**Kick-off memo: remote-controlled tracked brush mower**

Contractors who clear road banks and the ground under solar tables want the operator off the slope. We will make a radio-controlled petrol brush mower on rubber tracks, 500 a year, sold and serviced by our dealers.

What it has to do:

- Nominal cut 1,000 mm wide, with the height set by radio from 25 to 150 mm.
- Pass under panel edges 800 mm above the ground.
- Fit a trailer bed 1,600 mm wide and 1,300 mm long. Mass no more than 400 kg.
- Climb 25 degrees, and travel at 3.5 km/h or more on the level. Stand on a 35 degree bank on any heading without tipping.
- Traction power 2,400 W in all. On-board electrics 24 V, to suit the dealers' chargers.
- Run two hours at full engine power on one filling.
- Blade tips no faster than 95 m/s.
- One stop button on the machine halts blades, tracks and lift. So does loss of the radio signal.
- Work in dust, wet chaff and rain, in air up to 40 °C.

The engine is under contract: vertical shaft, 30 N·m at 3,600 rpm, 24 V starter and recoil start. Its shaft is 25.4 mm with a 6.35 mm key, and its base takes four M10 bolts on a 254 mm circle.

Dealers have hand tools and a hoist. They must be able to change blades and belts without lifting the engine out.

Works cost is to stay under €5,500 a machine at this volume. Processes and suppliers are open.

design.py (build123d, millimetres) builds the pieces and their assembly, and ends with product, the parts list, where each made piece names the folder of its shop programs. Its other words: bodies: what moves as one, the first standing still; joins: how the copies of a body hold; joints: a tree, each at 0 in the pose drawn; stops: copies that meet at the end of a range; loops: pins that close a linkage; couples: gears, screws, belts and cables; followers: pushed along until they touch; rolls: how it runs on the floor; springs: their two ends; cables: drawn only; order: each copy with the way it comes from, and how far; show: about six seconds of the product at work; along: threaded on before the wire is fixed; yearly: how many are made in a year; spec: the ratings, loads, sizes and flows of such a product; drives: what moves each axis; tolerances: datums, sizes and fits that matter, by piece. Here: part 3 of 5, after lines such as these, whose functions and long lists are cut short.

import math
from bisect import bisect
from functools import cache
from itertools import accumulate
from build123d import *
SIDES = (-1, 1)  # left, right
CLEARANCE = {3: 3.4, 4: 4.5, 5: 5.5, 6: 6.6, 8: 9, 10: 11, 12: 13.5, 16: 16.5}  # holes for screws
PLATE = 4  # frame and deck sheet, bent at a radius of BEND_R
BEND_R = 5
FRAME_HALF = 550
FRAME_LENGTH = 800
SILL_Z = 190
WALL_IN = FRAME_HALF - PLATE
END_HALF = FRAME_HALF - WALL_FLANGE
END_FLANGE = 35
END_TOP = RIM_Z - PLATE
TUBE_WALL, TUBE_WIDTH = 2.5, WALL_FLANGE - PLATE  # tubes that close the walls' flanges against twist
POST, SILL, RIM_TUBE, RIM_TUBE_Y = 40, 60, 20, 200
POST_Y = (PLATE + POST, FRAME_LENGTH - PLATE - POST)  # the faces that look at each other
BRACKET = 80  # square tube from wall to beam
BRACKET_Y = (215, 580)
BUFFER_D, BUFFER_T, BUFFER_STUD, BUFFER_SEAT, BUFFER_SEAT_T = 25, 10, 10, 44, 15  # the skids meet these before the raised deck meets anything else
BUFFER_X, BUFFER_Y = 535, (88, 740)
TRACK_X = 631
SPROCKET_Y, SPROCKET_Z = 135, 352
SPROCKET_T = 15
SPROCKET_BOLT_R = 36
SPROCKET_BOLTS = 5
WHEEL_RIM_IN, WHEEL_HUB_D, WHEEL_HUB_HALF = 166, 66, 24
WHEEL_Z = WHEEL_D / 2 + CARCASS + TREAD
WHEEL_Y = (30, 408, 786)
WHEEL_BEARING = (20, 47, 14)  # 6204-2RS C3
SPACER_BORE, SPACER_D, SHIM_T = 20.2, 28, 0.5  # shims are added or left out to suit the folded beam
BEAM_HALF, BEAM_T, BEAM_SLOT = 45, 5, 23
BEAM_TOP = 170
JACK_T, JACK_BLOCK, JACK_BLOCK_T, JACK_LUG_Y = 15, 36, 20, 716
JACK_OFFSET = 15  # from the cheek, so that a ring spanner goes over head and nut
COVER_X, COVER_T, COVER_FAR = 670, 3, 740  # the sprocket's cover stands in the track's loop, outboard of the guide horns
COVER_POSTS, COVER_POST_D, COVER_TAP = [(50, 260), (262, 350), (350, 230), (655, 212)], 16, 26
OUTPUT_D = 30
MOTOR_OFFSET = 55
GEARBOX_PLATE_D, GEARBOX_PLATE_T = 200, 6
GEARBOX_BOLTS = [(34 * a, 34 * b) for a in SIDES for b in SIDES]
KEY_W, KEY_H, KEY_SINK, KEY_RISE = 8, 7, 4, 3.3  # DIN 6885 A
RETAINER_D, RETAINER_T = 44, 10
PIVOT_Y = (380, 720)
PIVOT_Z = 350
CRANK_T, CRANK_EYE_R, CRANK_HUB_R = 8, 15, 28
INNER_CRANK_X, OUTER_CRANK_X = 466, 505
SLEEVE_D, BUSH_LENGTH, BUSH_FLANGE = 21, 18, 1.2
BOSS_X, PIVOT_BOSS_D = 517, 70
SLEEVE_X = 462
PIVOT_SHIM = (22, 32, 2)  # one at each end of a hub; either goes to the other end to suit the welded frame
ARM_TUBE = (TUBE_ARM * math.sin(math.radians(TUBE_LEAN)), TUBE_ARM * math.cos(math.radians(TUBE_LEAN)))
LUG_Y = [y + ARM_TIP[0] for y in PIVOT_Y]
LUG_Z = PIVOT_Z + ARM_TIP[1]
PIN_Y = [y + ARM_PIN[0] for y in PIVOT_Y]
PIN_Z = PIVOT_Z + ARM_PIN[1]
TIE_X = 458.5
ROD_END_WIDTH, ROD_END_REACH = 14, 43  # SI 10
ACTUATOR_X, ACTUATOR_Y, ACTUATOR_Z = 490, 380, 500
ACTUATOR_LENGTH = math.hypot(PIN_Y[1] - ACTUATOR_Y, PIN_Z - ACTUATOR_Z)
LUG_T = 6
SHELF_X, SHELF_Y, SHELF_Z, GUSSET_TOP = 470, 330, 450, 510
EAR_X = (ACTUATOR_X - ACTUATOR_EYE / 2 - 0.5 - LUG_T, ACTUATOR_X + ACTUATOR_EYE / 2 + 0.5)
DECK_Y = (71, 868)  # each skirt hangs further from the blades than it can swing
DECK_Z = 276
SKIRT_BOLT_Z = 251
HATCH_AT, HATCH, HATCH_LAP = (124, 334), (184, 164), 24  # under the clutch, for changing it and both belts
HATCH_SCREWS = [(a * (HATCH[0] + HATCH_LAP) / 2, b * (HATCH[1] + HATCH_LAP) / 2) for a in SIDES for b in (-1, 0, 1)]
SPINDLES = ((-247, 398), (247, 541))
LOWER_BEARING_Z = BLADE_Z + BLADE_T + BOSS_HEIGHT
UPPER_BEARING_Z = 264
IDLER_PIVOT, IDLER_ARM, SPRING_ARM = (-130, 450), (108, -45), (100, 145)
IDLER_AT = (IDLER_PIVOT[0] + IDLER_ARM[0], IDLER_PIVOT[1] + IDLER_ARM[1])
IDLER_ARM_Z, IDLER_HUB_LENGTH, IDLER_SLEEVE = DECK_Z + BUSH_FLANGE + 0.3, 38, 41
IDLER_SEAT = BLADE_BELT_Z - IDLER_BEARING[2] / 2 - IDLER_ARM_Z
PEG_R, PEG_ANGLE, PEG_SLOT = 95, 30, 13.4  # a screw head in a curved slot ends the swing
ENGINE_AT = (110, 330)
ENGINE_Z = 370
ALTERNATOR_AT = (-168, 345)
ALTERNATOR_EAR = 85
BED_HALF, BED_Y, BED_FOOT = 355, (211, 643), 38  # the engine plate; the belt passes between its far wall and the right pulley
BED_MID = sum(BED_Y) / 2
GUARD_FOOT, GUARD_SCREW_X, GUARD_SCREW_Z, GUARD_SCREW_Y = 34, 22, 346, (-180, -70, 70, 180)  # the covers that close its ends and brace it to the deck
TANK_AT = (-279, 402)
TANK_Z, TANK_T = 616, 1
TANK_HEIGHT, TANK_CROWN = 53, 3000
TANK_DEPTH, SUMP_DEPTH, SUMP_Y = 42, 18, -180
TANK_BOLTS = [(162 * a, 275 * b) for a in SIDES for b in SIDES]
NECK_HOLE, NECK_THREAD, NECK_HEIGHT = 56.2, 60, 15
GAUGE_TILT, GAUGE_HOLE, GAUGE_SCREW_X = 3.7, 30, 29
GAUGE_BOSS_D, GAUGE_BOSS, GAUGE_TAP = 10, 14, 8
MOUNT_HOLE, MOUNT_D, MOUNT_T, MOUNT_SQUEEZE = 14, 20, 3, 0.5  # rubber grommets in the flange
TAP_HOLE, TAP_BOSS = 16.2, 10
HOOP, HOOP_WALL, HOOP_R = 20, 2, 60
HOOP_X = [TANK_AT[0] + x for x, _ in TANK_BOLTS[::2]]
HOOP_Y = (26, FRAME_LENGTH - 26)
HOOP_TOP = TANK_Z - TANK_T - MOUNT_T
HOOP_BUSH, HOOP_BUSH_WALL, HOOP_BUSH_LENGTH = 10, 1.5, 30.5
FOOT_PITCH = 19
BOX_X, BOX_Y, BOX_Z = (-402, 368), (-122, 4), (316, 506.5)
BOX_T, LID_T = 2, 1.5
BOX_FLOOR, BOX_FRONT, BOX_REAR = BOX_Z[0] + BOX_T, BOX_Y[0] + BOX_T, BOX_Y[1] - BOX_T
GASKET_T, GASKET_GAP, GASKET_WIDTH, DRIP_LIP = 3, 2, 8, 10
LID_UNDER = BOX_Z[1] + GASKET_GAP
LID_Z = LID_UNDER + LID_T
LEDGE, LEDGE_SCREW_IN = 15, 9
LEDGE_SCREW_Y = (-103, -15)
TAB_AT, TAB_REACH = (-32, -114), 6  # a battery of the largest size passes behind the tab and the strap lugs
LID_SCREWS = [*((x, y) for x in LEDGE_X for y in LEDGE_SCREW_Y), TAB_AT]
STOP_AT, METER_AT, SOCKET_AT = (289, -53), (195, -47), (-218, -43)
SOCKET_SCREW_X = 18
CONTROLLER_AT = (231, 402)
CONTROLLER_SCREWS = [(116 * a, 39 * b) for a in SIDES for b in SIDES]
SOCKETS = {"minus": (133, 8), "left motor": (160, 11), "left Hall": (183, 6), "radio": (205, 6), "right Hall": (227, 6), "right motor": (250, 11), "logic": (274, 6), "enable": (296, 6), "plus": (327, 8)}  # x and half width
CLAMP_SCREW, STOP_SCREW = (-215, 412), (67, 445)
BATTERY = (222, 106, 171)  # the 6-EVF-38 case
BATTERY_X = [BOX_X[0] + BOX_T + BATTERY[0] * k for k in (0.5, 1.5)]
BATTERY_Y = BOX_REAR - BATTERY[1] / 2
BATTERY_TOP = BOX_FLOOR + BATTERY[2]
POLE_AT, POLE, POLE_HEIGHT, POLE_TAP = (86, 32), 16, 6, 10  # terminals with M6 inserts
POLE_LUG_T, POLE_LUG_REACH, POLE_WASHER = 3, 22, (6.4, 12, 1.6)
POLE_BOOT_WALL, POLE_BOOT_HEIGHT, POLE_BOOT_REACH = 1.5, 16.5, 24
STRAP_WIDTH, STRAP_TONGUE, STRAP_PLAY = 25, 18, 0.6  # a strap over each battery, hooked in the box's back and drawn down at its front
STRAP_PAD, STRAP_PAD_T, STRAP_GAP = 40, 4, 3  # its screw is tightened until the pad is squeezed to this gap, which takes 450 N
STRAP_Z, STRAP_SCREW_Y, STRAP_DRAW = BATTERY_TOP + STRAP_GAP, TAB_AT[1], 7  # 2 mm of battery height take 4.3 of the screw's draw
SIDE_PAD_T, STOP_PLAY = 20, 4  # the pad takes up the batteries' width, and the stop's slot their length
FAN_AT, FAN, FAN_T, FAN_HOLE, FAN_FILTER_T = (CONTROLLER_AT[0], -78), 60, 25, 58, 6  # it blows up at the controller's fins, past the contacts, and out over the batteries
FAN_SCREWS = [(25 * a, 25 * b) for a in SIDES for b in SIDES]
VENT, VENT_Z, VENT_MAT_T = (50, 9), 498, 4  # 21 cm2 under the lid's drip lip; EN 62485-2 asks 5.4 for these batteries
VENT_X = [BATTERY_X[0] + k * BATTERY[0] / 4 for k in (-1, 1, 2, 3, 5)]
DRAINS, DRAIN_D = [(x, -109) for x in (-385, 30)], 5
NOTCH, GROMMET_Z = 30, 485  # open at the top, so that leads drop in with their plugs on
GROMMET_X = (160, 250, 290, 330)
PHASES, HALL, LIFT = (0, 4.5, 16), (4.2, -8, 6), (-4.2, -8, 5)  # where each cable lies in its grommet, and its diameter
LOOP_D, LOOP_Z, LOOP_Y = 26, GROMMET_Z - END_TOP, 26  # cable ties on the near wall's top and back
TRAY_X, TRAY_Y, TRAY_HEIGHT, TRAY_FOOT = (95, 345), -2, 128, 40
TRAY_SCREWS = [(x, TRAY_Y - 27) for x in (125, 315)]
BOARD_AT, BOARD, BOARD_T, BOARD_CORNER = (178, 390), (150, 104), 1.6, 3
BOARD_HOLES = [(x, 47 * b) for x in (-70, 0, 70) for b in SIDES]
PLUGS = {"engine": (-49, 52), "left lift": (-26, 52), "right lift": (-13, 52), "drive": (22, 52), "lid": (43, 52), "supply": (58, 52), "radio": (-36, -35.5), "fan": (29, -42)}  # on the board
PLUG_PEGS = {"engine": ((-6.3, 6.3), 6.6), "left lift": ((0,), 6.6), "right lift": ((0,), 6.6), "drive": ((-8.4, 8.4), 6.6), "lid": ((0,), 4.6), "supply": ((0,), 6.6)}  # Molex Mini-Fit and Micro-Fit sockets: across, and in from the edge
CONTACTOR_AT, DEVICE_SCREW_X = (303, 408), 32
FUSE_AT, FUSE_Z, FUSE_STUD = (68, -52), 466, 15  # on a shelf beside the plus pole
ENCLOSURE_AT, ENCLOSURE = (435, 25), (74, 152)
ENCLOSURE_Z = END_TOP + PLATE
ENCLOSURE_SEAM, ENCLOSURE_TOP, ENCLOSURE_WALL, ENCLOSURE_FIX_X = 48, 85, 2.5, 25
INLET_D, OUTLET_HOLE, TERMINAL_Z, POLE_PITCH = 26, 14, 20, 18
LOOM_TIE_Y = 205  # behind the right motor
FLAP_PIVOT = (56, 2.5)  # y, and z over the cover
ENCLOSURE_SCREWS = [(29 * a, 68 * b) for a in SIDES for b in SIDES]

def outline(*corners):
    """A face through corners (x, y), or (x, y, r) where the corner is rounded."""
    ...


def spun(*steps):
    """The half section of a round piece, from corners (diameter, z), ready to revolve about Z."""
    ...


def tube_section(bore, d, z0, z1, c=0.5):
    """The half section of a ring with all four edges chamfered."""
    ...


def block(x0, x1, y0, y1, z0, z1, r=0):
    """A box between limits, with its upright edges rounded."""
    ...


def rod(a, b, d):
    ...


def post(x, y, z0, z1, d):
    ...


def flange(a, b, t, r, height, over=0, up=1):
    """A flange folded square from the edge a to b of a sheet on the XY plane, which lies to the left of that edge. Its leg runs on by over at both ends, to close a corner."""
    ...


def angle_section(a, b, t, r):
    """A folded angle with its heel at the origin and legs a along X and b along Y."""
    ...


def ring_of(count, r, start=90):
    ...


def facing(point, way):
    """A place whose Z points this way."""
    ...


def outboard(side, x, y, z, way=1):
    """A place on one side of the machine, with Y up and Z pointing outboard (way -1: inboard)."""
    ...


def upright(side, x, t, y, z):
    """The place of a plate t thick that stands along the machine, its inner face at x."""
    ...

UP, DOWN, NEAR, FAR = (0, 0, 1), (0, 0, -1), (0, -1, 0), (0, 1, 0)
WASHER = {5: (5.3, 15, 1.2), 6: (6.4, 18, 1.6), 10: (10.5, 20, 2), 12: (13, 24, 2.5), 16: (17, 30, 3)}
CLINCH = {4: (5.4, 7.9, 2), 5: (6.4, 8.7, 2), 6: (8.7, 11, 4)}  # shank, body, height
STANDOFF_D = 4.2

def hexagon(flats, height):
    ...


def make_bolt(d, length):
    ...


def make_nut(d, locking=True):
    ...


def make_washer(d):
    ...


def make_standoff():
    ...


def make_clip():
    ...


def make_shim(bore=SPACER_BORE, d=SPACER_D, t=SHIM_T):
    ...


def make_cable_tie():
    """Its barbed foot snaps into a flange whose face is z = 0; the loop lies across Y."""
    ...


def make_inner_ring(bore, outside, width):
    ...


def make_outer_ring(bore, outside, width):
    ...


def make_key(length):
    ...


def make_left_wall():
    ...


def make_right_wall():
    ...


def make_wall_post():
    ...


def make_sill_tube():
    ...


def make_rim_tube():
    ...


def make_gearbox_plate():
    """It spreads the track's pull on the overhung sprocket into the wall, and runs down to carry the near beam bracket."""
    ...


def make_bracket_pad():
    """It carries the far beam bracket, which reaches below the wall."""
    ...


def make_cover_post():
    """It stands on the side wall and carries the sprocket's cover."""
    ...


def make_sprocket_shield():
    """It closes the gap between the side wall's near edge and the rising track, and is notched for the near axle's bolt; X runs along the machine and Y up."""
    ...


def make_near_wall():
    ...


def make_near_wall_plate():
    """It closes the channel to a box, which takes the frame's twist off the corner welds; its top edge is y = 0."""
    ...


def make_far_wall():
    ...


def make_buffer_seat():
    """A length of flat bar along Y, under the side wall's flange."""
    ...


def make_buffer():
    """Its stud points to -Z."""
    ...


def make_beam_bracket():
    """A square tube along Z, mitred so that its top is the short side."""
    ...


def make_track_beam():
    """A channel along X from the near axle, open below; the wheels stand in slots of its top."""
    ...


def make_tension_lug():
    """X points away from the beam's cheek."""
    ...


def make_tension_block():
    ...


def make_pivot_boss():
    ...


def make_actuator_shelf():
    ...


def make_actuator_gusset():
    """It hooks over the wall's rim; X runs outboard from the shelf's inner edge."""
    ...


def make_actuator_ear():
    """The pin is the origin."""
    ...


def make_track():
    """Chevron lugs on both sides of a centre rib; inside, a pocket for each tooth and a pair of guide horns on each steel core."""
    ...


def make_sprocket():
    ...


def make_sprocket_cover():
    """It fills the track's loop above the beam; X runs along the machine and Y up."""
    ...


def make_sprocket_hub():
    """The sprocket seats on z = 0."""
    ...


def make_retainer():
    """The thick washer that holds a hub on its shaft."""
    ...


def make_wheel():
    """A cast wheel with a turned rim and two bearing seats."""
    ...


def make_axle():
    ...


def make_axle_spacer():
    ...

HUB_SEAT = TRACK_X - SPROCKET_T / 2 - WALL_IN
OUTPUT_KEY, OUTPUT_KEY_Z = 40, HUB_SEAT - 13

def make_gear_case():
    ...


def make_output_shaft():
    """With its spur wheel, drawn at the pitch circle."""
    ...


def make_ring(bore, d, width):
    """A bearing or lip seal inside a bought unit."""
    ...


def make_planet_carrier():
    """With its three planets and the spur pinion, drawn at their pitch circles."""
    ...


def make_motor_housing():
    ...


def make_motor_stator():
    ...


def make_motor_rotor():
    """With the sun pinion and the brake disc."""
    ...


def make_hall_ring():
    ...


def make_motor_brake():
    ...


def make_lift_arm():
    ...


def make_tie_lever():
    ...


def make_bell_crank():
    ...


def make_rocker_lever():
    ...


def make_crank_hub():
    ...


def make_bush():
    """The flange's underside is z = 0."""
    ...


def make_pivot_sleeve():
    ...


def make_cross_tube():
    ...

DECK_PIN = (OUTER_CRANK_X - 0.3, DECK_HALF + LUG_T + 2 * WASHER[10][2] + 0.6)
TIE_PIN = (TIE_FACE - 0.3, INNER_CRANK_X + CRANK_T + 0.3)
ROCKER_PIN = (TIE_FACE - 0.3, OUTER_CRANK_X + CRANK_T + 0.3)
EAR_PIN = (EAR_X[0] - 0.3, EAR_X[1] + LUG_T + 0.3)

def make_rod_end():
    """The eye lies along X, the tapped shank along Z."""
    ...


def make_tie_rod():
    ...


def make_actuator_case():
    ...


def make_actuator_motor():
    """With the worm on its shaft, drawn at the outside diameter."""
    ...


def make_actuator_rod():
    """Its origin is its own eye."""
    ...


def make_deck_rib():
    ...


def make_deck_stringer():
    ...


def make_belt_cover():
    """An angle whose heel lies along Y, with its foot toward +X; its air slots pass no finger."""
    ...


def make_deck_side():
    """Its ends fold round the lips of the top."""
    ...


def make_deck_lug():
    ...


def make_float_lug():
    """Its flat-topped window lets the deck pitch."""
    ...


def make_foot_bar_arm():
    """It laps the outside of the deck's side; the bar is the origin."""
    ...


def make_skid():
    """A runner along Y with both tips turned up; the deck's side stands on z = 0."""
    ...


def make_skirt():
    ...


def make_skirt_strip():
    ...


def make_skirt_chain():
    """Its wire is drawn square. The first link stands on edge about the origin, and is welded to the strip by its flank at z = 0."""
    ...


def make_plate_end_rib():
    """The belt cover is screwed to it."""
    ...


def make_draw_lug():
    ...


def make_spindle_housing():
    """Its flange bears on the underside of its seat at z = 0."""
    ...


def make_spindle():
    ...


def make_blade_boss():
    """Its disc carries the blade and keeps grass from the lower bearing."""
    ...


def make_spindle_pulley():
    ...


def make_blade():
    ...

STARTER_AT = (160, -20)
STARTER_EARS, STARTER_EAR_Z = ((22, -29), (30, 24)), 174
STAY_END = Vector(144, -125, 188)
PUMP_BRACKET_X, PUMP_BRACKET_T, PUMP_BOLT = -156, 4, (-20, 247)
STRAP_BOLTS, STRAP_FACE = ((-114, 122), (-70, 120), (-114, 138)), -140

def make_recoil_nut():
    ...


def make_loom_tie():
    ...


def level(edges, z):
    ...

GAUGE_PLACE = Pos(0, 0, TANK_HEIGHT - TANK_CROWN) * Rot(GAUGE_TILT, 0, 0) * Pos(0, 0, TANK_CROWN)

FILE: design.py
def make_filler_neck():
    d, n = NECK_THREAD, NECK_HEIGHT
    with BuildPart() as neck:
        revolve(spun((50, -3), (NECK_HOLE - 1.2, -3), (NECK_HOLE - 0.2, -2.5), (NECK_HOLE - 0.2, 0), (64, 0), (64, 3), (d - 2.4, 3), (d - 2.4, 6), (d, 6), (d, n - 1), (d - 2, n), (50, n)))  # M60 x 1.5
    return neck.part


def make_tap_boss():
    with BuildPart() as boss:
        revolve(spun((10, 2), (TAP_HOLE - 1, 2), (TAP_HOLE - 0.2, 1.6), (TAP_HOLE - 0.2, 0), (25, 0), (25, 0.5 - TAP_BOSS), (24, -TAP_BOSS), (10, -TAP_BOSS)))  # M10 x 1.25
    return boss.part


def make_gauge_boss():
    """It is welded under the tank's top; its hole is blind, so that no fuel creeps up the thread."""
    d, n, drilled = GAUGE_BOSS_D, GAUGE_BOSS, GAUGE_TAP + 2.5
    with BuildPart() as boss:
        revolve(spun((4, 0), (d - 1, 0), (d, -0.5), (d, 0.5 - n), (d - 1, -n), (0, -n), (0, -drilled - 0.6), (3.3, -drilled), (3.3, -GAUGE_TAP), (4, -GAUGE_TAP)))  # M4
    return boss.part


def make_tank_mount():
    half = [(HOOP_BUSH + 0.2, TANK_T + MOUNT_T), (MOUNT_D, TANK_T + MOUNT_T), (MOUNT_D, TANK_T), (MOUNT_HOLE, TANK_T)]
    with BuildPart() as mount:
        revolve(spun(*half, *((d, -z) for d, z in half[::-1])))
    return mount.part


def make_fuel_cap():
    with BuildPart() as cap:
        revolve(spun((NECK_THREAD, -10), (86, -10), (86, 2, 3), (60, 4), (0, 4.5), (0, 0), (NECK_THREAD, 0)))
        add([post(x, y, -10, 5, 24) for x, y in ring_of(12, 53)], mode=Mode.SUBTRACT)
    return cap.part


def make_fuel_gauge():
    with BuildPart() as gauge:
        add([block(-36, 36, -26, 26, 0, 3, 8), block(-23, 23, -23, 23, 3, 10, 6), post(0, 0, -40, 0, GAUGE_HOLE - 4)])
        add([block(-9, 9, -17, 17, 8.5, 10, 3), *(post(s * GAUGE_SCREW_X, 0, 0, 3, CLEARANCE[4]) for s in SIDES)], mode=Mode.SUBTRACT)
    return gauge.part


def make_fuel_tap():
    with BuildPart() as tap:
        add([post(0, 0, 0, 10, 10), Pos(0, 0, -8) * hexagon(17, 8), post(0, 0, -36, -8, 20), rod((0, 0, -24), (32, 0, -24), 8), rod((0, 0, -24), (0, -16, -24), 18), block(-3, 3, -20, -16, -50, -18)])
        add([rod((16, 0, -24), (32, 0, -24), 11), rod((20, 0, -24), (28, 0, -24), 13)])  # hose end and spring clip
        add([post(0, 0, -26, 10, 5), rod((0, 0, -24), (32, 0, -24), 4.5)], mode=Mode.SUBTRACT)
    return tap.part


def make_fuel_filter():
    with BuildPart() as strainer:
        revolve(spun((0, -26), (8, -26), (8, -12), (30, -10), (42, -3), (42, 3), (30, 10), (8, 12), (8, 26), (0, 26)))
        add([post(0, 0, s * a, s * b, d) for s in SIDES for a, b, d in ((13, 26, 11), (16, 23, 13))])  # hose ends and spring clips
    return strainer.part


HOOP_HALF = (HOOP_Y[1] - HOOP_Y[0]) / 2
HOOP_RISE = HOOP_TOP - HOOP / 2 - END_TOP - PLATE
HOOP_HOLES = [TANK_AT[1] + y - FRAME_LENGTH / 2 for _, y in TANK_BOLTS[:2]]


def make_hoop():
    """A square tube bent in the XY plane, its feet on y = 0."""
    with BuildPart() as hoop:
        with BuildLine():
            FilletPolyline((-HOOP_HALF, 0), (-HOOP_HALF, HOOP_RISE), (HOOP_HALF, HOOP_RISE), (HOOP_HALF, 0), radius=HOOP_R)
        with BuildSketch(Plane((-HOOP_HALF, 0, 0), x_dir=(1, 0, 0), z_dir=FAR)):
            RectangleRounded(HOOP, HOOP, 3)
            RectangleRounded(HOOP - 2 * HOOP_WALL, HOOP - 2 * HOOP_WALL, 3 - HOOP_WALL, mode=Mode.SUBTRACT)
        sweep()
        add([rod((x, HOOP_RISE - HOOP, 0), (x, HOOP_RISE + HOOP, 0), HOOP_BUSH + 0.2) for x in HOOP_HOLES], mode=Mode.SUBTRACT)
    return hoop.part


def make_hoop_bush():
    """It keeps the tank's bolt from crushing the hoop and the grommet, and is welded where it stands out below."""
    with BuildPart() as bush:
        add(post(0, 0, 0, HOOP_BUSH_LENGTH, HOOP_BUSH))
        Hole(HOOP_BUSH / 2 - HOOP_BUSH_WALL)
    return bush.part


def make_hoop_foot():
    with BuildPart() as foot:
        add(block(-FOOT_PITCH - 10, FOOT_PITCH + 10, -13, 13, 0, PLATE, 4))
        with Locations([(s * FOOT_PITCH, 0) for s in SIDES]):
            Hole(CLEARANCE[6] / 2)
    return foot.part

# ---------------------------------------------------------------- Control box

def make_box_shell():
    """Front, floor and both ends from one blank; the front's outer face lies on XY, with Y up."""
    knee, depth = 2 * BOX_T, BOX_Y[1] - BOX_Y[0]
    x0, x1, z0, z1 = BOX_X[0] + knee, BOX_X[1] - knee, BOX_Z[0] + knee, BOX_Z[1]
    with BuildPart() as shell:
        with BuildSketch():
            add(outline((x0, z0), (x1, z0), (x1, z1), (x0, z1)))
            with Locations(CLAMP_SCREW, STOP_SCREW, *((CONTROLLER_AT[0] + x, CONTROLLER_AT[1] + z) for x, z in CONTROLLER_SCREWS)):
                Circle(CLEARANCE[5] / 2, mode=Mode.SUBTRACT)
        extrude(amount=-BOX_T)
        add([flange((x0, z0), (x1, z0), BOX_T, BOX_T, depth, knee, -1), flange((x1, z0), (x1, z1), BOX_T, BOX_T, depth, 0, -1), flange((x0, z1), (x0, z0), BOX_T, BOX_T, depth, 0, -1)])
        add([block(x, x + BOX_T, BOX_FLOOR + 0.5, z0, -depth, -knee) for x in (BOX_X[0], BOX_X[1] - BOX_T)])
        with BuildSketch(Plane((0, BOX_Z[0], BOX_Y[0]), x_dir=(1, 0, 0), z_dir=FAR)):  # the floor's holes
            with Locations(TRAY_SCREWS):
                Circle(CLEARANCE[5] / 2)
            with Locations(DRAINS):
                Circle(DRAIN_D / 2)
            with Locations(FAN_AT):
                Circle(FAN_HOLE / 2)
                with Locations(FAN_SCREWS):
                    Circle(CLEARANCE[4] / 2)
        extrude(amount=BOX_T, mode=Mode.SUBTRACT)
    return shell.part


def notch(grow=0):
    """A cable notch, about the middle of its round foot."""
    half, top = NOTCH / 2 + grow, BOX_Z[1] - GROMMET_Z
    with BuildSketch() as shape:
        Circle(half)
        add(outline((-half, 0), (half, 0), (half, top), (-half, top)))
    return shape.sketch


def make_box_back():
    cut = notch()
    with BuildPart() as back:
        add(block(BOX_X[0] + BOX_T, BOX_X[1] - BOX_T, BOX_FLOOR, BOX_Z[1], 0, BOX_T))
        for x in GROMMET_X:
            extrude(Pos(x, GROMMET_Z) * cut, BOX_T, mode=Mode.SUBTRACT)
        with BuildSketch():
            with Locations([(x, VENT_Z) for x in VENT_X]):
                SlotOverall(*VENT)
            with Locations([(x, STRAP_Z + (PLATE - STRAP_PLAY) / 2) for x in BATTERY_X]):
                Rectangle(STRAP_TONGUE + STRAP_PLAY, PLATE + STRAP_PLAY)
        extrude(amount=BOX_T, mode=Mode.SUBTRACT)
    return back.part


def split_grommet(*cables):
    """It slides down into a notch, and is slit to a hole for each cable; the wall lies from z = 0 to BOX_T."""
    waist, cheek = notch(), notch(3)
    with BuildPart() as grommet:
        extrude(waist, BOX_T)
        for z in (-2.5, BOX_T):
            extrude(Pos(0, 0, z) * cheek, 2.5)
        add([post(-x, y, -3, 5, d + 0.2) for x, y, d in cables], mode=Mode.SUBTRACT)
    return grommet.part


def make_lid_gasket():
    """Foam tape under the lid, whose underside is z = 0; it lies on the walls' edges, the ledges and the tab."""
    ends = BOX_T + LEDGE
    with BuildPart() as gasket:
        add(block(*BOX_X, *BOX_Y, -GASKET_T, 0))
        add(block(BOX_X[0] + ends, BOX_X[1] - ends, BOX_Y[0] + GASKET_WIDTH, BOX_Y[1] - GASKET_WIDTH, -GASKET_T, 0), mode=Mode.SUBTRACT)
        add(block(TAB_AT[0] - 16, TAB_AT[0] + 16, BOX_Y[0], TAB_AT[1] + TAB_REACH, -GASKET_T, 0))
        with Locations(LID_SCREWS):
            Hole(CLEARANCE[4] / 2)
    return gasket.part


def make_air_filter():
    """It keeps chaff and spray from the vents, and is notched for the straps; X and Y as on the box's back."""
    reach, low = VENT[0] / 2 + 6, BATTERY_TOP + 1
    with BuildPart() as mat:
        add(block(VENT_X[0] - reach, VENT_X[-1] + reach, low, LID_UNDER - GASKET_T - 0.5, 0, VENT_MAT_T, 2))
        add([block(x - STRAP_WIDTH / 2 - 1, x + STRAP_WIDTH / 2 + 1, low, VENT_Z, 0, VENT_MAT_T) for x in BATTERY_X], mode=Mode.SUBTRACT)
    return mat.part


def fan_frame(t):
    with BuildPart() as frame:
        add(block(-FAN / 2, FAN / 2, -FAN / 2, FAN / 2, 0, t, 4))
        Hole(FAN_HOLE / 2 - 0.5)
        with Locations(FAN_SCREWS):
            Hole(CLEARANCE[4] / 2)
    return frame.part


def make_box_fan():
    with BuildPart() as fan:
        add(fan_frame(FAN_T))
        add(post(0, 0, 2, FAN_T, 26))
        with PolarLocations(0, 4, 45):
            add(block(12, FAN / 2, -1.5, 1.5, FAN_T - 3, FAN_T))
        with PolarLocations(0, 7):
            add(Pos(0, 0, 11) * Rot(35, 0, 0) * block(11, 26.5, -9, 9, -0.5, 0.5))
    return fan.part


def make_fan_filter():
    """A frame and ribs; its foam is not drawn."""
    with BuildPart() as guard:
        add(fan_frame(FAN_FILTER_T))
        with GridLocations(9, 0, 5, 1):
            add(block(-1, 1, -FAN / 2, FAN / 2, 0, 2))
    return guard.part


def make_lid_ledge():
    """The box's wall lies toward -X."""
    reach = (LEDGE_SCREW_Y[1] - LEDGE_SCREW_Y[0]) / 2
    with BuildPart() as ledge:
        add(block(-LEDGE_SCREW_IN, LEDGE - LEDGE_SCREW_IN, -reach - 9, reach + 9, -PLATE, 0, 2))
        with Locations((0, -reach), (0, reach)):
            Hole(2)  # M4
    return ledge.part


def make_lid_tab():
    with BuildPart() as tab:
        add(block(-16, 16, BOX_FRONT - TAB_AT[1], TAB_REACH, -PLATE, 0, 2))
        Hole(2)  # M4
    return tab.part


def make_lid():
    """Its rear edge is folded down: the lip stiffens it, and sheds water past the grommets."""
    rear = BOX_Y[1] + 5
    with BuildPart() as lid:
        with BuildSketch():
            add(outline((BOX_X[0], BOX_Y[0], 2), (BOX_X[1], BOX_Y[0], 2), (BOX_X[1], rear), (BOX_X[0], rear)))
            with Locations(LID_SCREWS):
                Circle(CLEARANCE[4] / 2, mode=Mode.SUBTRACT)
            with Locations(STOP_AT):
                Circle(11.15, mode=Mode.SUBTRACT)  # IEC 60947-5-1, 22.3 mm
            with Locations(METER_AT):
                Rectangle(45.4, 26.4, mode=Mode.SUBTRACT)
            with Locations(SOCKET_AT):
                Circle(11.15, mode=Mode.SUBTRACT)
                with Locations([(s * SOCKET_SCREW_X, 0) for s in SIDES]):
                    Circle(CLEARANCE[3] / 2, mode=Mode.SUBTRACT)
        extrude(amount=LID_T)
        add(Pos(0, 0, LID_T) * flange((BOX_X[1], rear), (BOX_X[0], rear), LID_T, LID_T, DRIP_LIP, up=-1))
    return lid.part


def make_battery():
    x, y, z = BATTERY[0] / 2, BATTERY[1] / 2, BATTERY[2]
    with BuildPart() as battery:
        add([block(1 - x, x - 1, 1 - y, y - 1, 0, z - 22, 5), block(-x, x, -y, y, z - 22, z, 5), block(-x, x, -y, y, 0, 12, 5)])
        with Locations([(s * POLE_AT[0], POLE_AT[1], z + POLE_HEIGHT) for s in SIDES]):
            add(block(-POLE / 2, POLE / 2, -POLE / 2, POLE / 2, -POLE_HEIGHT, 0, 2))
            Hole(3, POLE_TAP)
    return battery.part


def make_pole_lug():
    """Its barrel points along X."""
    with BuildPart() as lug:
        add([block(-7, 12, -5, 5, 0, POLE_LUG_T, 3), post(0, 0, 0, POLE_LUG_T, 14), rod((10, 0, POLE_LUG_T / 2), (POLE_LUG_REACH, 0, POLE_LUG_T / 2), 11)])
        Hole(3.2)
        add(rod((14, 0, POLE_LUG_T / 2), (POLE_LUG_REACH, 0, POLE_LUG_T / 2), 9.2), mode=Mode.SUBTRACT)
    return lug.part


def make_battery_link():
    pitch = BATTERY[0] - 2 * POLE_AT[0]
    with BuildPart() as link:
        with BuildSketch():
            SlotCenterToCenter(pitch, 14)
            with GridLocations(pitch, 0, 2, 1):
                Circle(3.2, mode=Mode.SUBTRACT)
        extrude(amount=POLE_LUG_T)
    return link.part


def make_pole_boot():
    """A hood over terminal, lug and screw, open toward +X; it stands on the battery, and its cheeks pinch the terminal."""
    inside, half = POLE / 2, POLE / 2 + POLE_BOOT_WALL
    with BuildPart() as boot:
        add(block(-half, POLE_BOOT_REACH, -half, half, 0, POLE_BOOT_HEIGHT, 2))
        fillet(boot.edges().group_by(Axis.Z)[-1], 1.5)
        add(block(-inside, POLE_BOOT_REACH, 0.15 - inside, inside - 0.15, 0, POLE_BOOT_HEIGHT - POLE_BOOT_WALL), mode=Mode.SUBTRACT)
    return boot.part


def make_battery_strap():
    """Its forked end lies under its screw, which is the origin."""
    shoulder, half, tongue = BOX_REAR - STRAP_SCREW_Y, STRAP_WIDTH / 2, STRAP_TONGUE / 2
    side = [(half, -5, 2), (half, shoulder - 0.5, 1), (tongue, shoulder - 0.5), (tongue, shoulder + 6, 2)]
    with BuildPart() as strap:
        with BuildSketch():
            add(outline(*side, *((-x, *rest) for x, *rest in side[::-1])))
            with Locations((0, -5)):
                SlotCenterToCenter(12, CLEARANCE[5], rotation=90, mode=Mode.SUBTRACT)
        extrude(amount=PLATE)
    return strap.part


def make_strap_pad():
    with BuildPart() as pad:
        add(block(-STRAP_WIDTH / 2, STRAP_WIDTH / 2, -STRAP_PAD / 2, STRAP_PAD / 2, -STRAP_PAD_T, 0, 2))
    return pad.part


def make_strap_lug():
    with BuildPart() as lug:
        add(block(-16, 16, BOX_FRONT - STRAP_SCREW_Y, TAB_REACH, -LUG_T, 0, 2))
        Hole(2.5)  # M5
    return lug.part


CLAMP_FOOT, CLAMP_SPAN, CLAMP_PAD = 22, (-30, 100), (14, 52)


def make_battery_clamp():
    """It backs the pad that presses both batteries against the box's back; its screw is the origin."""
    with BuildPart() as clamp:
        add(block(*CLAMP_SPAN, -CLAMP_FOOT, BATTERY_TOP - CLAMP_SCREW[1], 0, BOX_T, 4))
        Hole(CLINCH[5][0] / 2)
    return clamp.part


def make_battery_pad():
    with BuildPart() as pad:
        add(block(*CLAMP_SPAN, *CLAMP_PAD, 0, SIDE_PAD_T, 3))
    return pad.part


STOP_HEEL = BATTERY_X[1] + BATTERY[0] / 2 - 1 - STOP_SCREW[0]
FUSE_SCREWS = [(FUSE_AT[0], FUSE_AT[1] + s * DEVICE_SCREW_X) for s in SIDES]


def make_battery_stop():
    """Its screw is the origin, in the face that lies on the box's front; its shelf carries the main fuse."""
    top, low, depth = FUSE_Z - STOP_SCREW[1], -76, 112
    with BuildPart() as stop:
        extrude(Pos(STOP_HEEL, 0, low) * angle_section(14 - STOP_HEEL, depth, BOX_T, BOX_T), top - 2 * BOX_T - low, dir=UP)
        extrude(Plane.XZ.offset(-depth) * Pos(STOP_HEEL, top) * angle_section(39, -10, BOX_T, BOX_T), depth - 22, dir=NEAR)
        add([post(x - STOP_SCREW[0], y - BOX_FRONT, top - BOX_T, top, CLINCH[4][0]) for x, y in FUSE_SCREWS], mode=Mode.SUBTRACT)
        with BuildSketch(Plane.XZ):
            SlotCenterToCenter(2 * STOP_PLAY, CLEARANCE[5])
        extrude(amount=-BOX_T, mode=Mode.SUBTRACT)
    return stop.part


BOARD_SCREWS = [(BOARD_AT[0] + x, BOARD_AT[1] + z) for x, z in BOARD_HOLES]
CONTACTOR_SCREWS = [(CONTACTOR_AT[0] + s * DEVICE_SCREW_X, CONTACTOR_AT[1]) for s in SIDES]


def make_tray():
    """An angle that carries the relay board and contactor; its heel lies along X."""
    with BuildPart() as tray:
        extrude(Plane.YZ.offset(TRAY_X[0]) * angle_section(-TRAY_FOOT, TRAY_HEIGHT, BOX_T, BOX_T), TRAY_X[1] - TRAY_X[0], dir=(1, 0, 0))
        add([rod((x, 0, z - BOX_FLOOR), (x, -BOX_T, z - BOX_FLOOR), d) for places, d in ((BOARD_SCREWS, STANDOFF_D), (CONTACTOR_SCREWS, CLINCH[4][0])) for x, z in places], mode=Mode.SUBTRACT)
        add([post(x, y - TRAY_Y, 0, BOX_T, CLINCH[5][0]) for x, y in TRAY_SCREWS], mode=Mode.SUBTRACT)
    return tray.part


def make_relay_board():
    with BuildPart() as board:
        add(block(-BOARD[0] / 2, BOARD[0] / 2, -BOARD[1] / 2, BOARD[1] / 2, 0, BOARD_T, BOARD_CORNER))
        with Locations(BOARD_HOLES):
            Hole(1.6)
        with Locations([(PLUGS[name][0] + x, PLUGS[name][1] - back) for name, (across, back) in PLUG_PEGS.items() for x in across]):
            Hole(1.5)
    return board.part


def make_controller():
    """Two motor bridges in a finned case with a fan; its base is z = 0 and its sockets face +Y."""
    with BuildPart() as case:
        add([block(-124, 124, -48, 48, 0, 14, 6), block(-108, 108, -48, 48, 14, 44, 6), block(-62, -2, -30, 30, 44, 54, 5)])
        add([block(x - w, x + w, 48, 56, 14, 34) for x, w in ((CONTROLLER_AT[0] - at, w) for at, w in SOCKETS.values())])
        add([post(-32, 0, 50, 54, 54), *(post(x, y, 0, 12, 5) for x, y in CONTROLLER_SCREWS), *(block(x - 2, x + 2, -48, -40, 18, 44) for x in range(-90, 91, 12))], mode=Mode.SUBTRACT)
        add([post(-32, 0, 50, 54, 20), block(-60, -4, -1, 1, 50, 54), block(-33, -31, -28, 28, 50, 54)])
    return case.part


def make_receiver():
    with BuildPart() as receiver:
        add([block(-15, 15, -24, 24, 0, 13, 3), block(-12, 12, 24, 30, 2, 10)])
    return receiver.part


def mounted_device(height, half, studs):
    """A moulded body on a base with two screw holes, with studs on its +Y side."""
    with BuildPart() as device:
        add([block(-DEVICE_SCREW_X - 7, DEVICE_SCREW_X + 7, -10, 10, 0, 4, 5), block(-24, 24, -half, half, 0, height, 4)])
        add([rod((x, half, height - 10), (x, half + 9, height - 10), 9) for x in studs])
        add([post(s * DEVICE_SCREW_X, 0, 0, 4, CLEARANCE[4]) for s in SIDES], mode=Mode.SUBTRACT)
    return device.part


def make_contactor():
    return mounted_device(44, 20, (-14, 14))


def make_fuse_holder():
    with BuildPart() as holder:
        add(mounted_device(22, 11, ()))
        add([post(s * FUSE_STUD, 0, 22, 32, 9) for s in SIDES])
    return holder.part


def make_charge_fuse():
    with BuildPart() as holder:
        add([block(-14, 14, -8, 8, 0, 14, 3), rod((-19, 0, 6), (19, 0, 6), 7)])
    return holder.part


def make_grommet(hole, t):
    """The panel lies from z = 0 to t."""
    with BuildPart() as grommet:
        revolve(spun((hole - 5, -3), (hole - 1, -3), (hole + 2, 0), (hole, 0), (hole, t), (hole + 6, t), (hole + 6, t + 2.5, 1), (hole - 5, t + 2.5)))
    return grommet.part


def make_stop_body():
    """Collar, threaded barrel and contact block; the lid's top is z = 0."""
    with BuildPart() as switch:
        revolve(spun((14.1, 11), (30, 11), (31, 0), (22, 0), (22, -16), (20, -16), (20, -20), (0, -20), (0, -2), (14.1, -2)))
        add(block(-9, 9, -6, 6, -44, -20))
    return switch.part


def make_stop_nut():
    with BuildPart() as nut:
        revolve(tube_section(22, 29, -7, 0))
    return nut.part


def make_stop_button():
    with BuildPart() as button:
        revolve(spun((0, 2), (14, 2), (14, 15), (31, 15), (31, 11.5), (34, 11.5), (34, 19), (40, 20), (40, 26, 2.5), (28, 28), (26, 27), (0, 27.5)))
    return button.part


def make_meter():
    with BuildPart() as meter:
        add([block(-24.5, 24.5, -15, 15, 0, 2.5, 1.5), block(-22.5, 22.5, -13, 13, -18, 0)])
        extrude(Plane.XZ * outline((-23.3, -LID_T), (23.3, -LID_T), (22.4, -7), (-22.4, -7)), 5, both=True)  # snap catches
        add(block(-19, 19, -10, 10, 1.8, 2.5), mode=Mode.SUBTRACT)
    return meter.part


def make_charge_socket():
    with BuildPart() as socket:
        add([block(-SOCKET_SCREW_X - 5, SOCKET_SCREW_X + 5, -9, 9, 0, 2, 6), block(-14, 14, -17, 17, 0, 9, 5), post(0, 0, -10, 0, 22)])
        fillet(socket.edges().group_by(Axis.Z)[-1], 2)
        add([post(s * SOCKET_SCREW_X, 0, 0, 2, CLEARANCE[3]) for s in SIDES], mode=Mode.SUBTRACT)
    return socket.part


def enclosure_shell(z0, z1, floor):
    """One half of the breaker enclosure, with a pillar in each corner; floor is the closed end."""
    x, y, t = ENCLOSURE[0] / 2, ENCLOSURE[1] / 2, ENCLOSURE_WALL
    with BuildPart() as shell:
        add(block(-x, x, -y, y, z0, z1, 7))
        fillet(level(shell.edges(), floor), 2.5)
        add(block(t - x, x - t, t - y, y - t, z0 + 3 * (floor == z0), z1 - 3 * (floor == z1), 7 - t), mode=Mode.SUBTRACT)
        add([post(u, v, z0 + 2, z1 - 2 * (floor == z1), 12) if floor == z0 else post(u, v, z0, z1 - 2, 12) for u, v in ENCLOSURE_SCREWS])
    return shell.part


def make_enclosure_base():
    x, y, seam = ENCLOSURE[0] / 2, ENCLOSURE[1] / 2, ENCLOSURE_SEAM
    with BuildPart() as base:
        add(enclosure_shell(0, seam, 0))
        add(block(-x - 1.5, x + 1.5, -y - 1.5, y + 1.5, seam - 6, seam, 8) - block(1 - x, x - 1, 1 - y, y - 1, 0, seam, 6))
        add([block(-18, 18, -13.5, 13.5, 3, 9.5), block(-18, 18, -17.5, 17.5, 9.5, 10.5)])  # IEC 60715 top-hat rail, 35 x 7.5
        add(rod((0, -y - 1, TERMINAL_Z), (0, 1 - y, TERMINAL_Z), INLET_D + 5))
        add([rod((0, -y - 1, TERMINAL_Z), (0, 5 - y, TERMINAL_Z), INLET_D), rod((0, y - 5, TERMINAL_Z), (0, y, TERMINAL_Z), OUTLET_HOLE)], mode=Mode.SUBTRACT)
        add([*(post(s * ENCLOSURE_FIX_X, 0, 0, 3, CLEARANCE[4]) for s in SIDES), *(post(u, v, seam - 14, seam, 2.7) for u, v in ENCLOSURE_SCREWS)], mode=Mode.SUBTRACT)
    return base.part


def make_enclosure_cover():
    with BuildPart() as cover:
        add(enclosure_shell(ENCLOSURE_SEAM, ENCLOSURE_TOP, ENCLOSURE_TOP))
        add([block(-20, 20, -25, 25, ENCLOSURE_TOP - 3, ENCLOSURE_TOP), *(post(u, v, ENCLOSURE_SEAM, ENCLOSURE_TOP, 4) for u, v in ENCLOSURE_SCREWS)], mode=Mode.SUBTRACT)
        add([post(u, v, ENCLOSURE_TOP - 4, ENCLOSURE_TOP, 8) for u, v in ENCLOSURE_SCREWS], mode=Mode.SUBTRACT)
    return cover.part


def make_enclosure_flap():
    with BuildPart() as flap:
        add(block(-29, 29, -52, FLAP_PIVOT[0], 0, 3, 3))
        add([block(-16, 16, -56, -50, 2, 6, 2), rod((-22, *FLAP_PIVOT), (22, *FLAP_PIVOT), 2 * FLAP_PIVOT[1])])
    return flap.part


def make_breaker():
    """Two poles, each with a terminal at either end; its foot clips over the rail."""
    with BuildPart() as breaker:
        add([block(-18, 18, -40, 40, 4, 54), block(-18, 18, -22.5, 22.5, 54, 73), block(-16, 16, 2, 9, 73, 81)])
        for x, way in ((a * POLE_PITCH / 2, b) for a in SIDES for b in SIDES):
            add([rod((x, 34 * way, TERMINAL_Z), (x, 40 * way, TERMINAL_Z), 11), post(x, 32 * way, 44, 54, 8)], mode=Mode.SUBTRACT)
        extrude(Plane.YZ * outline((-17.7, 4), (17.7, 4), (16.9, 9.5), (17.6, 9.5), (17.6, 10.5), (-17.6, 10.5), (-17.6, 9.5), (-16.9, 9.5)), 18, both=True, mode=Mode.SUBTRACT)
        add([block(-18, 18, y - 1, y + 1, 4, 26) for y in (-20.4, 20.4)] + [block(-18, 18, y - 1, y + 1, 10.5, 26) for y in (-16.6, 16.6)], mode=Mode.SUBTRACT)
    return breaker.part


def make_breaker_link():
    """A sheathed copper bar that joins the poles' far terminals, with a terminal of its own between them."""
    with BuildPart() as link:
        add(block(-17, 17, 40, 52, TERMINAL_Z - 8, TERMINAL_Z + 8, 2))
        add([rod((s * POLE_PITCH / 2, 34, TERMINAL_Z), (s * POLE_PITCH / 2, 40, TERMINAL_Z), 8) for s in SIDES])
        add(rod((0, 47, TERMINAL_Z), (0, 52, TERMINAL_Z), 11), mode=Mode.SUBTRACT)
    return link.part


# ---------------------------------------------------------------- Where the pieces stand

def end_face(way, x, y, z):
    """A place with Y up and Z pointing along the machine: away from the control box for way 1, toward it for -1."""
    return Location(Plane((x, y, z), x_dir=(-way, 0, 0), z_dir=(0, way, 0)))


def lift(z):
    return Pos(0, 0, z)


FLIP = Rot(180, 0, 0)
AXLES = [(s, y) for s in SIDES for y in WHEEL_Y]
CHEEKS = [(s * TRACK_X + c * BEAM_HALF, c) for s in SIDES for c in SIDES]
PIVOTS = [(s, y) for s in SIDES for y in PIVOT_Y]
WHEELS = [outboard(s, TRACK_X, y, WHEEL_Z) for s, y in AXLES]
WHEEL_SEATS = [w * turn * lift(WHEEL_HUB_HALF - WHEEL_BEARING[2]) for w in WHEELS for turn in (Pos(), FLIP)]
AXLE_ENDS = [facing((x, y, WHEEL_Z), (c, 0, 0)) for x, c in CHEEKS for y in WHEEL_Y[:2]]
SLOT_ENDS = [facing((x, WHEEL_Y[2], WHEEL_Z), (c, 0, 0)) for x, c in CHEEKS]
JACK_SCREW = 80
GEARMOTORS = [outboard(s, WALL_IN, SPROCKET_Y, SPROCKET_Z) for s in SIDES]
MOTORS = [g * Pos(0, MOTOR_OFFSET) for g in GEARMOTORS]
SPROCKETS = [g * lift(HUB_SEAT) for g in GEARMOTORS]
HUB_ENDS = [outboard(s, x, y, PIVOT_Z, way) for s, y in PIVOTS for x, way in ((INNER_CRANK_X, -1), (OUTER_CRANK_X + CRANK_T, 1))]
TIE_ENDS = [facing((s * TIE_X, y, PIN_Z), way) for s in SIDES for y, way in zip(PIN_Y, (FAR, NEAR))]
ACTUATOR_WAY = (0, (PIN_Y[1] - ACTUATOR_Y) / ACTUATOR_LENGTH, (PIN_Z - ACTUATOR_Z) / ACTUATOR_LENGTH)
ACTUATORS = [Location(Plane((s * ACTUATOR_X, ACTUATOR_Y, ACTUATOR_Z), x_dir=ACTUATOR_WAY, z_dir=(-s, 0, 0))) for s in SIDES]
DECK_PINS = [(s, y) for s in SIDES for y in LUG_Y]
PINS = {"Deck pin": [(s, DECK_PIN, y, LUG_Z) for s, y in DECK_PINS], "Tie pin": [(s, TIE_PIN, PIN_Y[0], PIN_Z) for s in SIDES],
        "Rocker pin": [(s, ROCKER_PIN, PIN_Y[1], PIN_Z) for s in SIDES], "Ear pin": [(s, EAR_PIN, ACTUATOR_Y, ACTUATOR_Z) for s in SIDES]}
SKIRTS = [end_face(way, 0, y - way * PLATE, SKIRT_BOLT_Z) for way, y in zip(SIDES, DECK_Y)]
ROTORS = [Pos(x, y) * Rot(0, 0, turn) for (x, y), turn in zip(SPINDLES, (0, 90))]
SPINDLE_SEATS = [r * lift(z) for r in ROTORS for z in (LOWER_BEARING_Z, UPPER_BEARING_Z)]
PIVOT, IDLER = Pos(*IDLER_PIVOT), Pos(*IDLER_AT)
PEG = PIVOT * Rot(0, 0, PEG_ANGLE) * Pos(PEG_R, 0)
IDLER_RING_Z = IDLER_ARM_Z + IDLER_SEAT
ENGINE = Pos(*ENGINE_AT, ENGINE_Z)
ALTERNATOR = Pos(*ALTERNATOR_AT, ENGINE_Z)
ALTERNATOR_EARS = [ALTERNATOR * Pos(0, s * ALTERNATOR_EAR) for s in SIDES]
TANK = Pos(*TANK_AT, TANK_Z)
NECK = TANK * lift(TANK_HEIGHT)
SUMP = TANK * Pos(0, SUMP_Y, -TANK_DEPTH - SUMP_DEPTH)
FEET = [Pos(x, y, END_TOP) for x in HOOP_X for y in HOOP_Y]
FOOT_BOLTS = [f * Pos(s * FOOT_PITCH, 0) * Rot(0, 0, 90) for f in FEET for s in SIDES]
TRAY_FACE = TRAY_Y - BOX_T
SOCKET = Pos(*SOCKET_AT, LID_Z)
BREAKER_BOX = Pos(*ENCLOSURE_AT, ENCLOSURE_Z)
BOX_SCREWS = [end_face(-1, x, BOX_Y[0], z) for x, z in (CLAMP_SCREW, *((CONTROLLER_AT[0] + u, CONTROLLER_AT[1] + v) for u, v in CONTROLLER_SCREWS), STOP_SCREW)]
# The engine's loom: from its tie on the frame it arches over to the engine, with slack for the deck's whole lift
ARCH = [Plane(at, x_dir=Vector(way).cross(Vector(0, -1, 1)), z_dir=way) for at, way in (((ENCLOSURE_AT[0], LOOM_TIE_Y, ENCLOSURE_Z + LOOP_Z), (0.3, 1, 0)), ((454, 260, 522), (-0.2, 0.35, 1)), ((416, 254, 560), (-1, -0.5, 0.2)), ((328, 212, 563), (-1, -0.28, -0.2)))]
TUBE_X = WALL_IN - TUBE_WIDTH / 2
GUARDS = [Location((s * BED_HALF, BED_MID, DECK_Z), (0, 0, 90 - 90 * s)) for s in SIDES]
HATCH_BOLTS = [Pos(HATCH_AT[0] + x, HATCH_AT[1] + y, DECK_Z) for x, y in HATCH_SCREWS]
GUARD_FEET = [g * Pos(GUARD_SCREW_X, y) for g in GUARDS for y in GUARD_SCREW_Y]
GUARD_BOLTS = [*(p * lift(PLATE) for p in GUARD_FEET), *(g * facing((PLATE, y, GUARD_SCREW_Z - DECK_Z), (1, 0, 0)) for g in GUARDS for y in GUARD_SCREW_Y)]
BUFFERS = [Pos(s * BUFFER_X, y, SILL_Z) for s in SIDES for y in BUFFER_Y]
POLES = [x + s * POLE_AT[0] for x in BATTERY_X for s in SIDES]
POLE_Y = BATTERY_Y + POLE_AT[1]
TERMINALS = [Location((x, POLE_Y, BATTERY_TOP + POLE_HEIGHT), (0, 0, turn)) for x, turn in zip(POLES, (-90, 0, 180, 0))]
STRAPS = [Pos(x, STRAP_SCREW_Y, STRAP_Z) for x in BATTERY_X]
FAN_PLACE = Pos(*FAN_AT, BOX_FLOOR)
FUSE = Location((*FUSE_AT, FUSE_Z), (0, 0, 90))
FLANGE_HEADS = [*(Pos(*STARTER_AT) * Pos(x, y, STARTER_EAR_Z) for x, y in STARTER_EARS), facing(STAY_END, (1, 0, 0)), *(facing((x, STRAP_FACE, z), NEAR) for x, z in STRAP_BOLTS),
                *(facing((PUMP_BRACKET_X + PUMP_BRACKET_T * (s > 0), *PUMP_BOLT), (s, 0, 0)) for s in SIDES)]
GAUGE_SCREWS = [TANK * GAUGE_PLACE * Pos(s * GAUGE_SCREW_X, 0) for s in SIDES]


def pins(name, pin):
    return [outboard(s, span[0], y, z) * pin for s, span, y, z in PINS[name]]


if __name__ == "__main__":
    left_wall, right_wall, near_wall, far_wall = make_left_wall(), make_right_wall(), make_near_wall(), make_far_wall()
    wall_post, sill_tube, rim_tube, gearbox_plate, bracket_pad = make_wall_post(), make_sill_tube(), make_rim_tube(), make_gearbox_plate(), make_bracket_pad()
    bracket, beam, tension_lug, tension_block, pivot_boss = make_beam_bracket(), make_track_beam(), make_tension_lug(), make_tension_block(), make_pivot_boss()
    shelf, gusset, ear = make_actuator_shelf(), make_actuator_gusset(), make_actuator_ear()
    track, sprocket, sprocket_hub, retainer, wheel, axle, axle_spacer = make_track(), make_sprocket(), make_sprocket_hub(), make_retainer(), make_wheel(), make_axle(), make_axle_spacer()
    gear_case, output_shaft, carrier, motor_housing = make_gear_case(), make_output_shaft(), make_planet_carrier(), make_motor_housing()
    stator, motor_rotor, hall_ring, motor_brake = make_motor_stator(), make_motor_rotor(), make_hall_ring(), make_motor_brake()
    lift_arm, tie_lever, bell_crank, rocker_lever = make_lift_arm(), make_tie_lever(), make_bell_crank(), make_rocker_lever()

    crank_hub, bush, sleeve, clip, rod_end, tie_rod = make_crank_hub(), make_bush(), make_pivot_sleeve(), make_clip(), make_rod_end(), make_tie_rod()
    actuator_case, actuator_motor, actuator_rod = make_actuator_case(), make_actuator_motor(), make_actuator_rod()
    deck_side, deck_lug, skirt, strip = make_deck_side(), make_deck_lug(), make_skirt(), make_skirt_strip()
    housing, spindle, blade_boss, spindle_pulley, blade = make_spindle_housing(), make_spindle(), make_blade_boss(), make_spindle_pulley(), make_blade()
    hoop, hoop_foot, ledge, battery, standoff = make_hoop(), make_hoop_foot(), make_lid_ledge(), make_battery(), make_standoff()
    shim, belt_cover, hoop_bush, gauge_boss, cable_tie = make_shim(), make_belt_cover(), make_hoop_bush(), make_gauge_boss(), make_cable_tie()
    pivot_shim, skid, draw_lug, recoil_nut, loom_tie = make_shim(*PIVOT_SHIM), make_skid(), make_draw_lug(), make_recoil_nut(), make_loom_tie()
    tank_mount, motor_grommet = make_tank_mount(), split_grommet(PHASES, HALL, LIFT)
    buffer_seat, buffer, float_lug, bar_arm, deck_rib, stringer, end_rib = make_buffer_seat(), make_buffer(), make_float_lug(), make_foot_bar_arm(), make_deck_rib(), make_deck_stringer(), make_plate_end_rib()
    strap, strap_pad, strap_lug, pole_lug, pole_washer, pole_boot = make_battery_strap(), make_strap_pad(), make_strap_lug(), make_pole_lug(), make_shim(*POLE_WASHER), make_pole_boot()
    cover_post, sprocket_shield, sprocket_cover, skirt_chain = make_cover_post(), make_sprocket_shield(), make_sprocket_cover(), make_skirt_chain()
    assembly = Compound(children=[
        Location(Plane.YZ.offset(-FRAME_HALF)) * left_wall,  # Left wall-1
        Location(Plane.YZ.offset(FRAME_HALF)) * right_wall,  # Right wall-1
        *[Pos(s * TUBE_X, y + way * POST / 2, SILL_Z + PLATE + BEND_R) * wall_post for s in SIDES for y, way in zip(POST_Y, SIDES)],  # Wall post
        *[end_face(1, s * TUBE_X, POST_Y[0], SILL_Z + PLATE + SILL / 2) * sill_tube for s in SIDES],  # Sill tube
        *[end_face(1, s * TUBE_X, RIM_TUBE_Y, END_TOP - RIM_TUBE / 2) * rim_tube for s in SIDES],  # Rim tube
        *[upright(s, FRAME_HALF, GEARBOX_PLATE_T, SPROCKET_Y, SPROCKET_Z) * gearbox_plate for s in SIDES],  # Gearbox plate
        *[outboard(s, FRAME_HALF, BRACKET_Y[1], BEAM_TOP + BRACKET / 2) * bracket_pad for s in SIDES],  # Bracket pad
        *[outboard(s, FRAME_HALF, y, z) * cover_post for s in SIDES for y, z in COVER_POSTS],  # Cover post
        *[upright(s, FRAME_HALF, PLATE, 0, 0) * sprocket_shield for s in SIDES],  # Sprocket shield
        Pos(0, PLATE, END_TOP) * near_wall,  # Near wall-1
        end_face(-1, 0, PLATE + END_FLANGE, END_TOP - PLATE) * make_near_wall_plate(),  # Near wall plate-1
        Pos(0, FRAME_LENGTH - PLATE, END_TOP) * far_wall,  # Far wall-1
        *[outboard(s, FRAME_HALF + GEARBOX_PLATE_T, y, BEAM_TOP + BRACKET / 2) * bracket for s in SIDES for y in BRACKET_Y],  # Beam bracket
        *[Location((s * TRACK_X, WHEEL_Y[0], WHEEL_Z), (0, 0, 90)) * beam for s in SIDES],  # Track beam
        *[Location(Plane((x + c * JACK_OFFSET, JACK_LUG_Y, WHEEL_Z), x_dir=(c, 0, 0), z_dir=FAR)) * tension_lug for x, c in CHEEKS],  # Tension lug
        *[outboard(s, BOSS_X, y, PIVOT_Z) * pivot_boss for s, y in PIVOTS],  # Pivot boss
        *[p * buffer_seat for p in BUFFERS],  # Buffer seat
        *[p * lift(-BUFFER_SEAT_T) * FLIP * buffer for p in BUFFERS],  # Deck buffer
        *[Pos(s * (SHELF_X + END_HALF) / 2, SHELF_Y, SHELF_Z) * shelf for s in SIDES],  # Actuator shelf
        *[end_face(-s, s * SHELF_X, SHELF_Y - LUG_T * (s < 0), SHELF_Z) * gusset for s in SIDES],  # Actuator gusset
        *[upright(s, x, LUG_T, ACTUATOR_Y, ACTUATOR_Z) * ear for s in SIDES for x in EAR_X],  # Actuator ear

        *[w * wheel for w in WHEELS],  # Track wheel
        *[w * axle for w in WHEELS],  # Wheel axle
        *[seat * make_inner_ring(*WHEEL_BEARING) for seat in WHEEL_SEATS],  # Wheel bearing inner ring
        *[seat * make_outer_ring(*WHEEL_BEARING) for seat in WHEEL_SEATS],  # Wheel bearing outer ring
        *[seat * lift(WHEEL_BEARING[2]) * shim for seat in WHEEL_SEATS],  # Axle shim
        *[seat * lift(WHEEL_BEARING[2] + SHIM_T) * axle_spacer for seat in WHEEL_SEATS],  # Axle spacer
        *[end * make_washer(12) for end in AXLE_ENDS],  # Axle washer
        *[end * lift(WASHER[12][2]) * make_bolt(12, 25) for end in AXLE_ENDS],  # Axle bolt
        *[end * tension_block for end in SLOT_ENDS],  # Tension block
        *[end * lift(JACK_BLOCK_T) * make_bolt(12, 45) for end in SLOT_ENDS],  # Tension axle bolt
        *[facing((x + c * JACK_OFFSET, WHEEL_Y[2] - JACK_BLOCK / 2 - JACK_SCREW, WHEEL_Z), NEAR) * Rot(0, 0, 90) * make_bolt(10, JACK_SCREW) for x, c in CHEEKS],  # Jack screw
        *[facing((x + c * JACK_OFFSET, JACK_LUG_Y, WHEEL_Z), NEAR) * Rot(0, 0, 90) * make_nut(10, False) for x, c in CHEEKS],  # Jack nut
        *[Location(Plane.YZ.offset(s * TRACK_X)) * track for s in SIDES],  # Track
        *[upright(s, COVER_X, COVER_T, 0, 0) * sprocket_cover for s in SIDES],  # Sprocket cover
        *[outboard(s, COVER_X + COVER_T, y, z) * make_bolt(8, 25) for s in SIDES for y, z in COVER_POSTS],  # Cover bolt

        *[g * gear_case for g in GEARMOTORS],  # Gear case
        *[g * output_shaft for g in GEARMOTORS],  # Output shaft
        *[g * lift(10) * make_ring(30, 62, 16) for g in GEARMOTORS],  # Output bearing
        *[g * lift(-58) * make_ring(20, 47, 14) for g in GEARMOTORS],  # Output tail bearing
        *[g * lift(27) * make_ring(36, 62, 7) for g in GEARMOTORS],  # Output lip seal
        *[m * carrier for m in MOTORS],  # Planet carrier
        *[m * motor_housing for m in MOTORS],  # Motor housing
        *[m * stator for m in MOTORS],  # Motor stator
        *[m * motor_rotor for m in MOTORS],  # Motor rotor
        *[m * lift(z) * make_ring(15, 35, 11) for m in MOTORS for z in (-95, -214)],  # Motor bearing
        *[m * hall_ring for m in MOTORS],  # Hall encoder
        *[m * motor_brake for m in MOTORS],  # Motor brake
        *[g * Pos(x, y, PLATE + GEARBOX_PLATE_T) * make_bolt(10, 25) for g in GEARMOTORS for x, y in GEARBOX_BOLTS],  # Gearbox bolt
        *[g * Pos(0, OUTPUT_D / 2 - KEY_SINK, OUTPUT_KEY_Z) * make_key(OUTPUT_KEY) for g in GEARMOTORS],  # Sprocket key
        *[p * sprocket_hub for p in SPROCKETS],  # Sprocket hub
        *[p * sprocket for p in SPROCKETS],  # Sprocket
        *[p * Pos(x, y, SPROCKET_T) * make_bolt(8, 25) for p in SPROCKETS for x, y in ring_of(SPROCKET_BOLTS, SPROCKET_BOLT_R)],  # Sprocket bolt
        *[p * lift(SPROCKET_T) * retainer for p in SPROCKETS],  # Retainer
        *[p * lift(SPROCKET_T + RETAINER_T) * make_bolt(12, 30) for p in SPROCKETS],  # Hub bolt

        *[outboard(s, INNER_CRANK_X, y, PIVOT_Z) * crank_hub for s, y in PIVOTS],  # Crank hub
        *[end * bush for end in HUB_ENDS],  # Crank bush
        *[upright(s, OUTER_CRANK_X, CRANK_T, PIVOT_Y[0], PIVOT_Z) * lift_arm for s in SIDES],  # Lift arm
        *[upright(s, INNER_CRANK_X, CRANK_T, PIVOT_Y[0], PIVOT_Z) * tie_lever for s in SIDES],  # Tie lever
        *[upright(s, OUTER_CRANK_X, CRANK_T, PIVOT_Y[1], PIVOT_Z) * bell_crank for s in SIDES],  # Bell crank
        *[upright(s, INNER_CRANK_X, CRANK_T, PIVOT_Y[1], PIVOT_Z) * rocker_lever for s in SIDES],  # Rocker lever
        outboard(1, 0, PIVOT_Y[1] + ARM_TUBE[0], PIVOT_Z + ARM_TUBE[1]) * make_cross_tube(),  # Cross tube-1
        *[outboard(s, SLEEVE_X, y, PIVOT_Z) * sleeve for s, y in PIVOTS],  # Pivot sleeve
        *[end * lift(BUSH_FLANGE + 0.4) * pivot_shim for end in HUB_ENDS],  # Pivot shim
        *[outboard(s, FRAME_HALF, y, PIVOT_Z) * make_bolt(16, 120) for s, y in PIVOTS],  # Pivot bolt
        *[outboard(s, SLEEVE_X, y, PIVOT_Z, -1) * make_washer(16) for s, y in PIVOTS],  # Pivot washer
        *[outboard(s, SLEEVE_X - WASHER[16][2], y, PIVOT_Z, -1) * make_nut(16) for s, y in PIVOTS],  # Pivot nut
        *[end * rod_end for end in TIE_ENDS],  # Rod end
        *[end * lift(ROD_END_REACH) * make_nut(10, False) for end in TIE_ENDS],  # Tie rod nut
